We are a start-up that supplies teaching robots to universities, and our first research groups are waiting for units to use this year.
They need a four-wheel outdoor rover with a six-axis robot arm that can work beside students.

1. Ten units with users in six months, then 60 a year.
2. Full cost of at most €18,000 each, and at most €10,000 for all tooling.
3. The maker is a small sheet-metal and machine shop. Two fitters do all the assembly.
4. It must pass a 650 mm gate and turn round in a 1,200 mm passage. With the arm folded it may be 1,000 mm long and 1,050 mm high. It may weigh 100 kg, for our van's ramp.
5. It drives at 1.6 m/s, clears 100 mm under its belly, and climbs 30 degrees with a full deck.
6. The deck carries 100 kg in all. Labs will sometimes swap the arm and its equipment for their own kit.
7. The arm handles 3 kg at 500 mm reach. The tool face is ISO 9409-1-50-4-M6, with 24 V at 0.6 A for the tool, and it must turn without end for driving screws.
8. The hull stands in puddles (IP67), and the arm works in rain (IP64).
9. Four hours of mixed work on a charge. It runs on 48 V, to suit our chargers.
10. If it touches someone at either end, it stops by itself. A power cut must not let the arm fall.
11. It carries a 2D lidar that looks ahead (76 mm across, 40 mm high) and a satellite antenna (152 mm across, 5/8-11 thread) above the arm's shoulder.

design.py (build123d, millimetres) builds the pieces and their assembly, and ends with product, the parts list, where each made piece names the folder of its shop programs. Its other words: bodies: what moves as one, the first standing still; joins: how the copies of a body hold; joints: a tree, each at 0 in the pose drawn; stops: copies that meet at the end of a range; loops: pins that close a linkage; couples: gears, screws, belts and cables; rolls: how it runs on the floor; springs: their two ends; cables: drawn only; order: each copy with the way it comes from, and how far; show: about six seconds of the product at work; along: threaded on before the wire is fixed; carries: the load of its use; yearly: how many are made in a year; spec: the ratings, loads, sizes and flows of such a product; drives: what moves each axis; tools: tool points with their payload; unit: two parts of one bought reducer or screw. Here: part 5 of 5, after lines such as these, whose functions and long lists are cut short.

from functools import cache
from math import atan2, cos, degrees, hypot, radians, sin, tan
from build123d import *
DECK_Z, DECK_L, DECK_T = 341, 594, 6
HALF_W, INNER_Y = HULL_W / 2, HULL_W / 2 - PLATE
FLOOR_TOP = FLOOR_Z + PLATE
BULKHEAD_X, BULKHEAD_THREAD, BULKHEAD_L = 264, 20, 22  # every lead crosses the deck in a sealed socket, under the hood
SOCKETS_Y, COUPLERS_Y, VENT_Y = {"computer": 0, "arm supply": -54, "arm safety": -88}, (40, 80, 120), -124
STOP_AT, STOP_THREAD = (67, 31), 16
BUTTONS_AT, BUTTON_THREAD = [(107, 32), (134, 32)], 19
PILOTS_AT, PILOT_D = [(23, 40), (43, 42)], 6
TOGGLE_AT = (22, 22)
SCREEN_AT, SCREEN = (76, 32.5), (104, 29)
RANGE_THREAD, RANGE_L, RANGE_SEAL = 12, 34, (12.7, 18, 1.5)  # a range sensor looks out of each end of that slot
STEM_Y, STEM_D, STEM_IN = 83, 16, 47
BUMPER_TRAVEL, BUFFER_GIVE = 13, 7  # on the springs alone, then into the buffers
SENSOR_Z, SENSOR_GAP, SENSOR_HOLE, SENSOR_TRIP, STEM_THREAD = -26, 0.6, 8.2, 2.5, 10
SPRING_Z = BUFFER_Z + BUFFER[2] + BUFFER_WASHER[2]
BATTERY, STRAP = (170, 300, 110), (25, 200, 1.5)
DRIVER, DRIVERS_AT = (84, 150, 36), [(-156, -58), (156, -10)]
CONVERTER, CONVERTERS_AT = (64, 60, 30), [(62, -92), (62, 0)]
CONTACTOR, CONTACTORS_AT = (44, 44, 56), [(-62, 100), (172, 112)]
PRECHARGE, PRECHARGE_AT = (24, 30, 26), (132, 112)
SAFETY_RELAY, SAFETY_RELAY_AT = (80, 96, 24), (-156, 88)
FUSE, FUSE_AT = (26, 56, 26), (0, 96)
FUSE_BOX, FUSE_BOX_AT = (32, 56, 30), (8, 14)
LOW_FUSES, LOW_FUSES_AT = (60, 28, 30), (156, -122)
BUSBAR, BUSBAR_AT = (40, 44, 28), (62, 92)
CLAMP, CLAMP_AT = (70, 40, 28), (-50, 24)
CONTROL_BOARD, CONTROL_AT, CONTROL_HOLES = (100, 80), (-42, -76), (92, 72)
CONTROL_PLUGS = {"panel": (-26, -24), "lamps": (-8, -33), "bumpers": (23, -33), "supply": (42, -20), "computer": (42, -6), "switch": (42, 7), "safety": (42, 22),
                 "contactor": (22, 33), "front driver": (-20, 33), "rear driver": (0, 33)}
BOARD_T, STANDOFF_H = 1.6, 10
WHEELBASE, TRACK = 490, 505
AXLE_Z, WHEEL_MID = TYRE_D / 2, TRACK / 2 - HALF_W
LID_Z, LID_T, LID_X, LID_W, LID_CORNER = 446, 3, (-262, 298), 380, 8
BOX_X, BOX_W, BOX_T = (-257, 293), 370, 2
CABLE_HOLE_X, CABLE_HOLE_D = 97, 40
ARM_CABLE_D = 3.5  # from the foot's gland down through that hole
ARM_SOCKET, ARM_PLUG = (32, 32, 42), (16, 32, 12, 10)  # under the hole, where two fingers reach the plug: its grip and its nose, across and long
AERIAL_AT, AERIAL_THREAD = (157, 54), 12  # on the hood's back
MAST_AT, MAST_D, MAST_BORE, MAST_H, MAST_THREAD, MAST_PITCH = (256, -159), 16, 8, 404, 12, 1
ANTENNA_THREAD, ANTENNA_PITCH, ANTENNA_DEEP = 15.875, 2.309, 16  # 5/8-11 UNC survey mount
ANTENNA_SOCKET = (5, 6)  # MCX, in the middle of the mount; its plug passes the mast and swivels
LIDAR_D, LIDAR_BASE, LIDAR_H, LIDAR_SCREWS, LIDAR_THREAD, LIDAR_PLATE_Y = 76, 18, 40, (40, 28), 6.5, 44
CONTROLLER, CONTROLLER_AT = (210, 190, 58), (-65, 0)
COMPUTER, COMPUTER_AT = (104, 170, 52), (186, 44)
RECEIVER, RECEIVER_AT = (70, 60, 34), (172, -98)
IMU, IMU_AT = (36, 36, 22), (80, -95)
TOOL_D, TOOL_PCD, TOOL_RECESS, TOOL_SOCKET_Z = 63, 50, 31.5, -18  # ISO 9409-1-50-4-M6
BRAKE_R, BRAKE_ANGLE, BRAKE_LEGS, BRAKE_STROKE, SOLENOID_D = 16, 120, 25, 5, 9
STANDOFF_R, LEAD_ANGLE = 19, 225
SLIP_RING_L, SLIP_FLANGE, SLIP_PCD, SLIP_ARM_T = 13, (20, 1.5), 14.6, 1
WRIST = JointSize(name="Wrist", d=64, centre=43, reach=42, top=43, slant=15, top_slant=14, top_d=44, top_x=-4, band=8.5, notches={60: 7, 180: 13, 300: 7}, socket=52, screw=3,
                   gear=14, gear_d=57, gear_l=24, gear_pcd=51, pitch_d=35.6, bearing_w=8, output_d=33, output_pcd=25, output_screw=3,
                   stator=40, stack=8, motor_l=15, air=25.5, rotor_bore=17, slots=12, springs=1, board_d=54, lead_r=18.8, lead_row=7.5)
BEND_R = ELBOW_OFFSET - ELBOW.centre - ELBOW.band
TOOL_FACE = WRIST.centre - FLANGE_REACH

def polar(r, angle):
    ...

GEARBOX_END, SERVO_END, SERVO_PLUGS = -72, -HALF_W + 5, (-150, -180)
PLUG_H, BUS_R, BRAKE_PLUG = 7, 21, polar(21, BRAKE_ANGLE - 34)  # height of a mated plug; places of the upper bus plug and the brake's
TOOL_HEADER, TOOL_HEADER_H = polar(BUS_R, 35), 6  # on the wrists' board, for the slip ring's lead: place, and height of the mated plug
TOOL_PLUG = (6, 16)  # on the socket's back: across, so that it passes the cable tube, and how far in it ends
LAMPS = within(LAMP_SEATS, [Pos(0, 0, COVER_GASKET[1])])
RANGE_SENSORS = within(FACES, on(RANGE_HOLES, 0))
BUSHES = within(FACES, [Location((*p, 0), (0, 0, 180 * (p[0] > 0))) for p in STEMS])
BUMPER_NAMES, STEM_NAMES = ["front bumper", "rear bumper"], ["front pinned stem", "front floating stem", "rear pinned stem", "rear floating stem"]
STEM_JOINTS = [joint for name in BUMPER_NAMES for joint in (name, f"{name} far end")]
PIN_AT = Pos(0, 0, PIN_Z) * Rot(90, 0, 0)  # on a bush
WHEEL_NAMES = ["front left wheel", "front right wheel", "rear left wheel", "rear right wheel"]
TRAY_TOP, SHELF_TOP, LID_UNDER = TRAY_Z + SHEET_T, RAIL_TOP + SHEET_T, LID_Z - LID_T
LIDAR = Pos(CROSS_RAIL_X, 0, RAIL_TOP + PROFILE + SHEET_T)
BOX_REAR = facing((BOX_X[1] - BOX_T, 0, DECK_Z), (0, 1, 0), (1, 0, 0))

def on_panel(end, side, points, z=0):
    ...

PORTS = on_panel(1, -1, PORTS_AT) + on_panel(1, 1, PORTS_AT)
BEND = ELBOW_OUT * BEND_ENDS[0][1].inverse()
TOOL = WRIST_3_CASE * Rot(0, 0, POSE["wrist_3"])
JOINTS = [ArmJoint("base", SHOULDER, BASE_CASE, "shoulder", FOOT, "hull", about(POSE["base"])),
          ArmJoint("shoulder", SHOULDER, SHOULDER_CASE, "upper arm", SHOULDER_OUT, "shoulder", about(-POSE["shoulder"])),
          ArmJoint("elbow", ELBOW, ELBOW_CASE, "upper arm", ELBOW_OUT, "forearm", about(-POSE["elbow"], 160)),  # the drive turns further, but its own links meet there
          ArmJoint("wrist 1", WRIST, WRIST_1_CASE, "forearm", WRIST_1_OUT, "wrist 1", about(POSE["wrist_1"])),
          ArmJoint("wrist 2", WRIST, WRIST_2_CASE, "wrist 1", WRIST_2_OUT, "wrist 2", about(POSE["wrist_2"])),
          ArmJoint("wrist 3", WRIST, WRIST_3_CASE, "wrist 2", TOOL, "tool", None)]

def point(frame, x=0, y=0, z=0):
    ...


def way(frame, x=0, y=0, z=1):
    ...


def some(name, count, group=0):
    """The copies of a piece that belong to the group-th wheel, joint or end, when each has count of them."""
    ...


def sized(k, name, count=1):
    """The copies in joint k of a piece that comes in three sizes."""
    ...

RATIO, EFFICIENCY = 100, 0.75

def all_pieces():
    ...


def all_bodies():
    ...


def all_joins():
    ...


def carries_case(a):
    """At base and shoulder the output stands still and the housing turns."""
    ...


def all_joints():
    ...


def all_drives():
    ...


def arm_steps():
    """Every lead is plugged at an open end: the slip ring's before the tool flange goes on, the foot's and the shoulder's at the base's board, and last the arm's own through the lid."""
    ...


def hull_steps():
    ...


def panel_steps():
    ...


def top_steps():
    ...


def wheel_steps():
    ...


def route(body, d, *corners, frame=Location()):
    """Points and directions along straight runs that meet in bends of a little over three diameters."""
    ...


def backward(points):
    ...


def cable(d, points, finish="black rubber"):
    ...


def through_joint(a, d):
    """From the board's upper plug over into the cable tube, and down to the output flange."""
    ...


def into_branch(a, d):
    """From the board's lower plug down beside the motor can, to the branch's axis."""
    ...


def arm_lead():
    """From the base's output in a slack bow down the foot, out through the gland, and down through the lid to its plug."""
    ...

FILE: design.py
def tool_lead():
    """From the slip ring down the cable tube, and once round the flange's chamber: with that slack it is plugged to the socket while the flange is held off."""
    turn = [((0, 0, WRIST.tube_top - SLIP_RING_L), (0, 0, -1)), ((0, 0, -5), (0, 0, -1)), ((-8, 0, -13), (-1, 0, 0)), ((-16, -8, -13), (0, -1, 0)), ((-7, -17, -13), (1, 0, 0)), ((17, 0, -12), (0, 1, 0)),
            ((0, 17, -15), (-1, 0, 0)), ((-8.5, 8.5, TOOL_SOCKET_Z), (0, -1, 0)), ((0, 0, TOOL_SOCKET_Z), (1, 0, 0)), ((TOOL_D / 2 - TOOL_PLUG[1], 0, TOOL_SOCKET_Z), (1, 0, 0))]
    return [["tool", point(TOOL, *at), way(TOOL, *heading)] for at, heading in turn]


def arm_cables():
    d = ARM_CABLE_D
    base, shoulder, elbow, wrist_1, wrist_2, wrist_3 = JOINTS
    bend = [["forearm", point(BEND, z=BEND_R), way(BEND, z=-1)], ["forearm", point(BEND, BEND_R), way(BEND, 1, 0, 0)]]
    bus = [through_joint(base, d) + arm_lead(), into_branch(base, d) + backward(through_joint(shoulder, d)), into_branch(shoulder, d) + backward(into_branch(elbow, d)),
           through_joint(elbow, d) + bend + backward(into_branch(wrist_1, d)), through_joint(wrist_1, d) + backward(into_branch(wrist_2, d)), through_joint(wrist_2, d) + backward(into_branch(wrist_3, d))]
    cables = [cable(d, points) for points in bus]
    plug, arch = (*TOOL_HEADER, WRIST.board_z + BOARD_T + TOOL_HEADER_H - 1), WRIST.tube_top + 11.5
    cables.append(cable(2.5, route("wrist 2", 2.5, plug, (*TOOL_HEADER, arch), (0, 0, arch), (0, 0, WRIST.tube_top + SLIP_FLANGE[1] + 2), frame=wrist_3.case)))
    cables.append(cable(2.5, tool_lead()))
    for a in JOINTS:
        j, lead, plug = a.size, polar(a.size.lead_r, LEAD_ANGLE), BRAKE_PLUG
        cables.append(cable(2.4, route(a.case_link, 2.4, (*lead, j.bulkhead - 1), (*lead, j.board_z - PLUG_H + 2), frame=a.case), "red rubber"))
        cables.append(cable(1, route(a.case_link, 1, (*polar(17, BRAKE_ANGLE - 15), j.board_z + 11), (*plug, j.board_z + 11), (*plug, j.board_z + BOARD_T + 4), frame=a.case), "blue rubber"))
    return cables


def terminal(size, at, dx=0, dy=0, floor=TRAY_TOP):
    return at[0] + dx, at[1] + dy, floor + size[2]


def hull_cables():
    wire = lambda d, *corners, finish="black rubber": cable(d, route("hull", d, *corners), finish)
    hop = lambda d, a, b, z, finish="black rubber": wire(d, a, (*a[:2], z), (*b[:2], z), b, finish=finish)
    board = lambda plug, dx=0: (CONTROL_AT[0] + CONTROL_PLUGS[plug][0] + dx, CONTROL_AT[1] + CONTROL_PLUGS[plug][1], TRAY_TOP + STANDOFF_H + BOARD_T + PLUG_H)
    unit = lambda size, at: lambda dx, dy: terminal(size, at, dx, dy)
    fuse, branch_fuse, low_fuse, block, relay = (unit(*u) for u in ((FUSE, FUSE_AT), (FUSE_BOX, FUSE_BOX_AT), (LOW_FUSES, LOW_FUSES_AT), (BUSBAR, BUSBAR_AT), (SAFETY_RELAY, SAFETY_RELAY_AT)))
    (first, second), (volts_24, volts_12) = (unit(CONTACTOR, at) for at in CONTACTORS_AT), (unit(CONVERTER, at) for at in CONVERTERS_AT)
    resistor, shunt = unit(PRECHARGE, PRECHARGE_AT), unit(CLAMP, CLAMP_AT)
    plus, minus = (lambda dy: block(-10, dy)), (lambda dy: block(10, dy))
    pole, red, yellow = lambda x, y=BATTERY[1] / 2 + 8: (x, y, FLOOR_TOP + 50), "red rubber", "yellow rubber"
    from_battery = lambda x, end, **more: wire(7, pole(x), pole(x, 182), (x, 182, 304), (*end[:2], 304), end, **more)
    cables = [from_battery(-9, fuse(0, 20), finish=red), from_battery(9, minus(16)), hop(6, fuse(0, -20), first(0, -12), 326, red), hop(6, first(0, 12), second(8, 12), 326, red),
              hop(6, second(8, -12), plus(16), 326, red), hop(3, second(-8, 12), resistor(0, 10), 317, red), hop(3, second(-8, -12), resistor(0, -10), 317, red),
              hop(6, fuse(7, -12), branch_fuse(-8, 20), 299, red), hop(6, plus(-16), branch_fuse(0, 20), 299, red), hop(6, minus(-16), branch_fuse(8, 20), 299),
              hop(7, branch_fuse(8, -20), volts_12(-12, 22), 302), hop(7, volts_12(-18, -22), volts_24(-18, 22), 302), hop(6, plus(-8), shunt(20, 8), 306, red), hop(6, minus(-8), shunt(20, -8), 306),
              hop(7, volts_24(18, 6), low_fuse(-22, 6), 302), hop(7, volts_12(18, -22), low_fuse(-12, 6), 327), hop(4, low_fuse(-22, -8), board("supply"), 294),
              hop(3, board("safety"), relay(30, -36), 296, yellow), hop(2, board("contactor", -5), first(16, 0), 314),
              hop(2, board("contactor"), resistor(-6, 0), 328), hop(2, board("contactor", 5), second(-16, 0), 331),
              hop(3, relay(30, 12), first(-16, 0), 317, yellow), hop(3, relay(30, 40), second(0, 18), 332, yellow)]
    for sx, at in zip((-1, 1), DRIVERS_AT):
        driver = unit(DRIVER, at)
        cables += [hop(6, plus(4 + 4 * sx), driver(-26 * sx, 62), 314, red), hop(6, minus(4 + 4 * sx), driver(-14 * sx, 62), 321),
                   hop(3, board("rear driver" if sx > 0 else "front driver"), driver(-24 * sx, -62), 310), hop(3, relay(10 + 10 * sx, -36), driver(-38 * sx, 30), 296 + 14 * (sx > 0), yellow)]
        for sy in (-1, 1):
            for d, z, dx, top in ((6, SERVO_PLUGS[0], 28, 310), (4, SERVO_PLUGS[1], 8, 320)):
                cables.append(hop(d, (sx * WHEELBASE / 2, sy * (HALF_W + z), AXLE_Z + 42), driver(sx * dx, sy * 62), top, "orange rubber" if d == 6 else "green rubber"))

    def to_tray(d, frame, depth, end, lane, z=296, straight=None):
        """From the back of a part in the nose or tail, along the side of the tray to a plug. A lead from the far side crosses over the contactor."""
        start, clear = point(frame, z=-depth), point(frame, z=-depth - (straight or 4 * d))
        x, y = (222 if start[0] > 0 else -222), (lane if start[1] > 0 else -lane)
        z = max(z, TRAY_TOP + CONTACTOR[2] + 5) if y > 0 > end[0] else z
        return wire(d, start, clear, (x, y, z), (end[0], y, z), (*end[:2], z), end)

    def to_relay(d, frame, depth, end):
        clear = point(frame, z=-depth - 4 * d)
        return wire(d, point(frame, z=-depth), clear, (-270, clear[1], 290), (-210, end[1], 290), (*end[:2], 290), end, finish=yellow)

    button, reset = on_panel(0, -1, BUTTONS_AT)
    front = [(button, 24), *((p, 14) for p in on_panel(0, -1, [*PILOTS_AT, TOGGLE_AT])), (on_panel(0, 1, [SCREEN_AT])[0], 14)]
    cables += [to_relay(3, on_panel(0, -1, [STOP_AT])[0], 30, relay(-30, -20)), to_relay(2, reset, 24, relay(-30, -32))]
    cables += [to_tray(2, p, depth, board("panel", 5 * k - 10), 152 + 2 * k, straight=42 - depth) for k, (p, depth) in enumerate(front)]
    cables += [to_tray(2, p, 20, board("lamps", 5 * k - 7.5), 168 + 2 * k) for k, p in enumerate(LAMPS)]
    tails = [[point(p, STEM_D / 2 + SENSOR_GAP + out, 0, SENSOR_Z) for out in (24, 34)] for p in BUSHES] + [[point(p, z=-RANGE_L - out) for out in (0, 10)] for p in RANGE_SENSORS]
    for k, (start, clear) in enumerate(tails):
        side, end = (1 if start[0] > 0 else -1), board("bumpers", 3.5 * k - 12)
        lane = (220 * side, -138 - 2.5 * k, 292)
        cables.append(wire(2, start, clear, (275 * side, clear[1], 292), lane, (end[0], *lane[1:]), (*end[:2], 292), end))
    cables += [to_tray(7, PORTS[3], 24, branch_fuse(-8, -20), 158, 312), to_tray(7, PORTS[4], 24, low_fuse(10, 6), 166, 304), to_tray(2, PORTS[5], 24, board("switch"), 156)]
    cables.append(wire(2, point(PORTS[5], 4, 0, -24), point(PORTS[5], 4, 0, -36), (222, -120, 288), (222, 172, 288), (0, 172, 288), pole(0, 172), pole(0)))

    # Through the deck: each lead ends in a plug under a socket, and goes on from the plug above it
    under, above = (lambda y: (BULKHEAD_X, y, DECK_Z - DECK_T - BULKHEAD_L)), (lambda y: (BULKHEAD_X, y, DECK_Z + BULKHEAD_L))

    def to_deck(d, start, z, y, finish="black rubber"):
        low = under(y)[2] - 4 * d - 2
        return wire(d, start, (*start[:2], z), (205, y, z), (235, y, low), (BULKHEAD_X, y, low), under(y), finish=finish)

    from_deck = lambda d, y, z, *rest, **more: wire(d, above(y), (BULKHEAD_X, y, z), *rest, **more)
    computer = lambda dx, dy: terminal(COMPUTER, COMPUTER_AT, dx, dy, SHELF_TOP)
    computer_back = lambda y, z: (COMPUTER_AT[0] + COMPUTER[0] / 2, y, z)
    controller = lambda dy, z: (CONTROLLER_AT[0] + CONTROLLER[0] / 2, dy, SHELF_TOP + z)
    receiver = lambda dy, z: (RECEIVER_AT[0] + RECEIVER[0] / 2, RECEIVER_AT[1] + dy, SHELF_TOP + z)
    host, supply, safety = SOCKETS_Y.values()
    cables += [to_deck(5, low_fuse(0, -8), 316, host - 3), to_deck(3, board("computer"), 323, host + 3), from_deck(6, host, 386, computer_back(host, 386)),
               to_deck(5, branch_fuse(0, -20), 312, supply + 3), to_deck(4, low_fuse(22, -8), 300, supply - 3), from_deck(6, supply, 386, controller(supply, 22)),
               to_deck(3, relay(30, -24), 330, safety, yellow), from_deck(3, safety, 408, (200, -62, 408), controller(-62, 44), finish=yellow)]
    for port, y in zip(PORTS, COUPLERS_Y):
        low = point(port, z=-44)
        cables += [wire(5.5, point(port, z=-24), low, (BULKHEAD_X, y, low[2]), under(y), finish="blue rubber"), from_deck(5.5, y, 386, computer_back(y, 386), finish="blue rubber")]
    stud = lambda dy, z=-10: point(BOX_REAR, AERIAL_AT[0] + dy, AERIAL_AT[1], z + BOX_T)
    cables += [wire(3, (*MAST_AT, LID_Z + MAST_H + ANTENNA_DEEP - ANTENNA_SOCKET[1]), (*MAST_AT, 380), (225, -118, 380), receiver(-20, 16)),
               wire(3, stud(2), stud(2, -34), (259, 104, 404), computer_back(104, 404)), wire(3, stud(-2), stud(-2, -21), (272, 120, 420), (272, -106, 420), (226, -106, 390), receiver(-8, 26)),
               hop(3, terminal(RECEIVER, RECEIVER_AT, 0, 20, SHELF_TOP), computer(-20, -70), 430), hop(2, terminal(IMU, IMU_AT, 0, 0, SHELF_TOP), computer(-40, -70), 426),
               wire(6, controller(0, 26), (CABLE_HOLE_X - ARM_SOCKET[0] / 2, 0, SHELF_TOP + 26)),
               wire(4, controller(50, 30), (COMPUTER_AT[0] - COMPUTER[0] / 2, 50, SHELF_TOP + 30), finish="blue rubber"),
               wire(3, point(LIDAR, LIDAR_D / 2, 0, 8), (-205, 0, 392), (-205, 124, 392), (100, 124, 392), (COMPUTER_AT[0] - COMPUTER[0] / 2, 110, 392))]
    return cables


product = {
    "name": "Four-wheel rover with six-axis cobot arm",
    "yearly": 60,
    "pieces": all_pieces(),
    "bodies": all_bodies(),
    "joins": all_joins(),
    "joints": all_joints(),
    "drives": all_drives(),
    "couples": [{"follows": f"{a.name} rotor", "drive": a.name, "ratio": RATIO if carries_case(a) else -RATIO, "between": sized(k, "wave generator") + sized(k, "flexspline"), "unit": True} for k, a in enumerate(JOINTS)],
    "loops": [{"between": [name, stem], "at": point(bush * PIN_AT), "axis": way(bush * PIN_AT), "type": "slot", "along": way(bush, 1, 0, 0)} for name, stem, bush in zip(BUMPER_NAMES, STEM_NAMES[1::2], BUSHES[1::2])],
    "stops": [{"joint": name, "at": at, "between": [f"{part}-{b + 1}" for part in parts]} for b, name in enumerate(STEM_JOINTS)
              for at, parts in ((0, ("Stem washer", "Bumper bush")), (BUMPER_TRAVEL, ("Bumper stem", "Buffer washer")))],
    "springs": [{"copy": f"Bumper spring-{b + 1}", "from": ["hull", point(p, z=SPRING_Z)], "to": [STEM_NAMES[b], point(p, z=-STEM_IN)]} for b, p in enumerate(BUSHES)],
    "rolls": {"along": [-1, 0, 0], "wheels": [[name, f"Tyre-{w + 1}"] for w, name in enumerate(WHEEL_NAMES)]},

    "tools": [{"on": "Tool flange-1", "at": point(TOOL, z=TOOL_FACE), "payload_kg": 3}],
    "carries": [{"on": some("Rail", 2), "newtons": 1000}],  # the base's rated load
    # Supply. The battery, 48 V 20 Ah, is switched on by one pole of the main switch at its remote input; the other pole tells the control board.
    #   Its plus goes through the 60 A fuse and two contactors in series to the distribution block, its minus straight there. Red and black leads of 10 mm2 go on from the block
    #   to the two wheel drivers (2 x 30 A peak each), the shunt regulator and the fuse block. Every other cable has its return among its own cores.
    # Fuse block: from before the contactors, the converters (20 A) and the charge socket (15 A), on 2.5 mm2; from behind them, the arm controller (10 A, 1 mm2).
    # Low voltage fuse block, fed on 2.5 mm2: 24 V to the power socket (15 A, 2.5 mm2), the control board and the arm controller's logic (3 A, 0.5 mm2 each); 12 V to the computer (5 A, 1 mm2),
    #   and from it lidar, IMU and receiver. The control board feeds the safety relay, the three coils, the wheel drivers' logic, eight sensors, four lamps and two pilot lamps.
    #   The branch fuses are electronic, and the main switch resets them: only a fault in the power wiring opens the deck.
    # Wheels: each servo has a power and brake cable (orange, 10.5 A, 21 A peak) and an encoder cable (green) to its driver; the drivers take CAN from the control board, and that RS-232 from the computer.
    # Stop (yellow leads): both opening contacts of the button go to the safety relay. At once it tells the control board, which brakes the wheels, and the arm controller, which brakes the arm;
    #   after 0.5 s it takes the torque off the wheel drivers and drops both contactors, and all ten brakes close. The logic keeps its 24 V.
    #   It stays off until the button is released and the outer push button pressed, and only if both mirror contacts have closed.
    # Precharge: all three coils draw through the safety relay, and the control board switches each of them. It closes the first contactor and the precharge unit's relay, whose PTC resistor
    #   lies across the second; when the drivers report over 36 V and no more rise, it closes the second and opens the relay. If they don't within 1 s, it drops all three.
    #   On a shorted bus the PTC resistor limits itself to some 3 W, and with its relay open nothing bridges either contactor.
    # The four bumper sensors, the four range sensors, the other button, the switches and the display end on the control board, each input on 24 V behind a divider, a filter and a clamp.
    #   The board's own tilt sensor tells it to brake the wheels at the angle set for the lab's kit.
    #   No lead there fits another's header, but for the two drivers', which are alike. The aerial has a lead to the computer (Wi-Fi) and one to the receiver (4G).
    # Arm: its cable (48 V 6 A, RS-485) is plugged into the controller's socket under the lid's hole. It enters the foot by the gland, and runs on through each cable tube, from board to board.
    #   The wrists' board makes the tool's 24 V 0.6 A in a converter that limits its own current. In wrist 3 that goes with the data pair from a header of its own
    #   through the slip ring, two ways to each pole, to the tool socket; the 48 V end at that board.
    #   These 288 W are the arm's rating: the planner shares them out, and a motor's current at low speed draws only a fraction of itself from the bus.
    #   Each drive board feeds its motor (red lead, 5.5 A peak at base and shoulder, 3 A at the elbow, 2.5 A at the wrists) and its brake (blue lead).
    #   It reads the rotor's code disc from below and the output's absolute one from above, both optically.
    #   An amplifier reads the motor's current at the shunt's pads, driving and braking, a TVS array guards the data pair at the bus headers, and no motor lead fits a bus header.
    # Past its gland the arm's cable is a sleeve of loose cores, which bear the twist, and the hull's cables are laced into looms; each is drawn as one round cable by itself
    "cables": arm_cables() + hull_cables(),
    "order": [*hull_steps(), *panel_steps(), *top_steps(), *wheel_steps(), *arm_steps()],
    "show": [{"move": {"roll": 350, "lidar": 720, "shoulder": 75, "elbow": -40, "wrist 1": 35}, "seconds": 1.8},
             {"move": {"base": 95, "shoulder": 30, "elbow": -20, "wrist 1": 5, "wrist 2": 25, "wrist 3": 180}, "seconds": 1.6},
             {"move": {"base": 0, "shoulder": 85, "elbow": -70, "wrist 1": 60, "wrist 2": -60, "wrist 3": 0}, "seconds": 1.4},
             {"move": {"roll": 0, "lidar": 1440, "shoulder": 0, "elbow": 0, "wrist 1": 0, "wrist 2": 0}, "seconds": 1.6}],
    "spec": {"grams": 86000, "volts": 48, "ip": 67, "run_hours": 4, "mates": [["Tool flange-1", "PCD 50"]]},
}
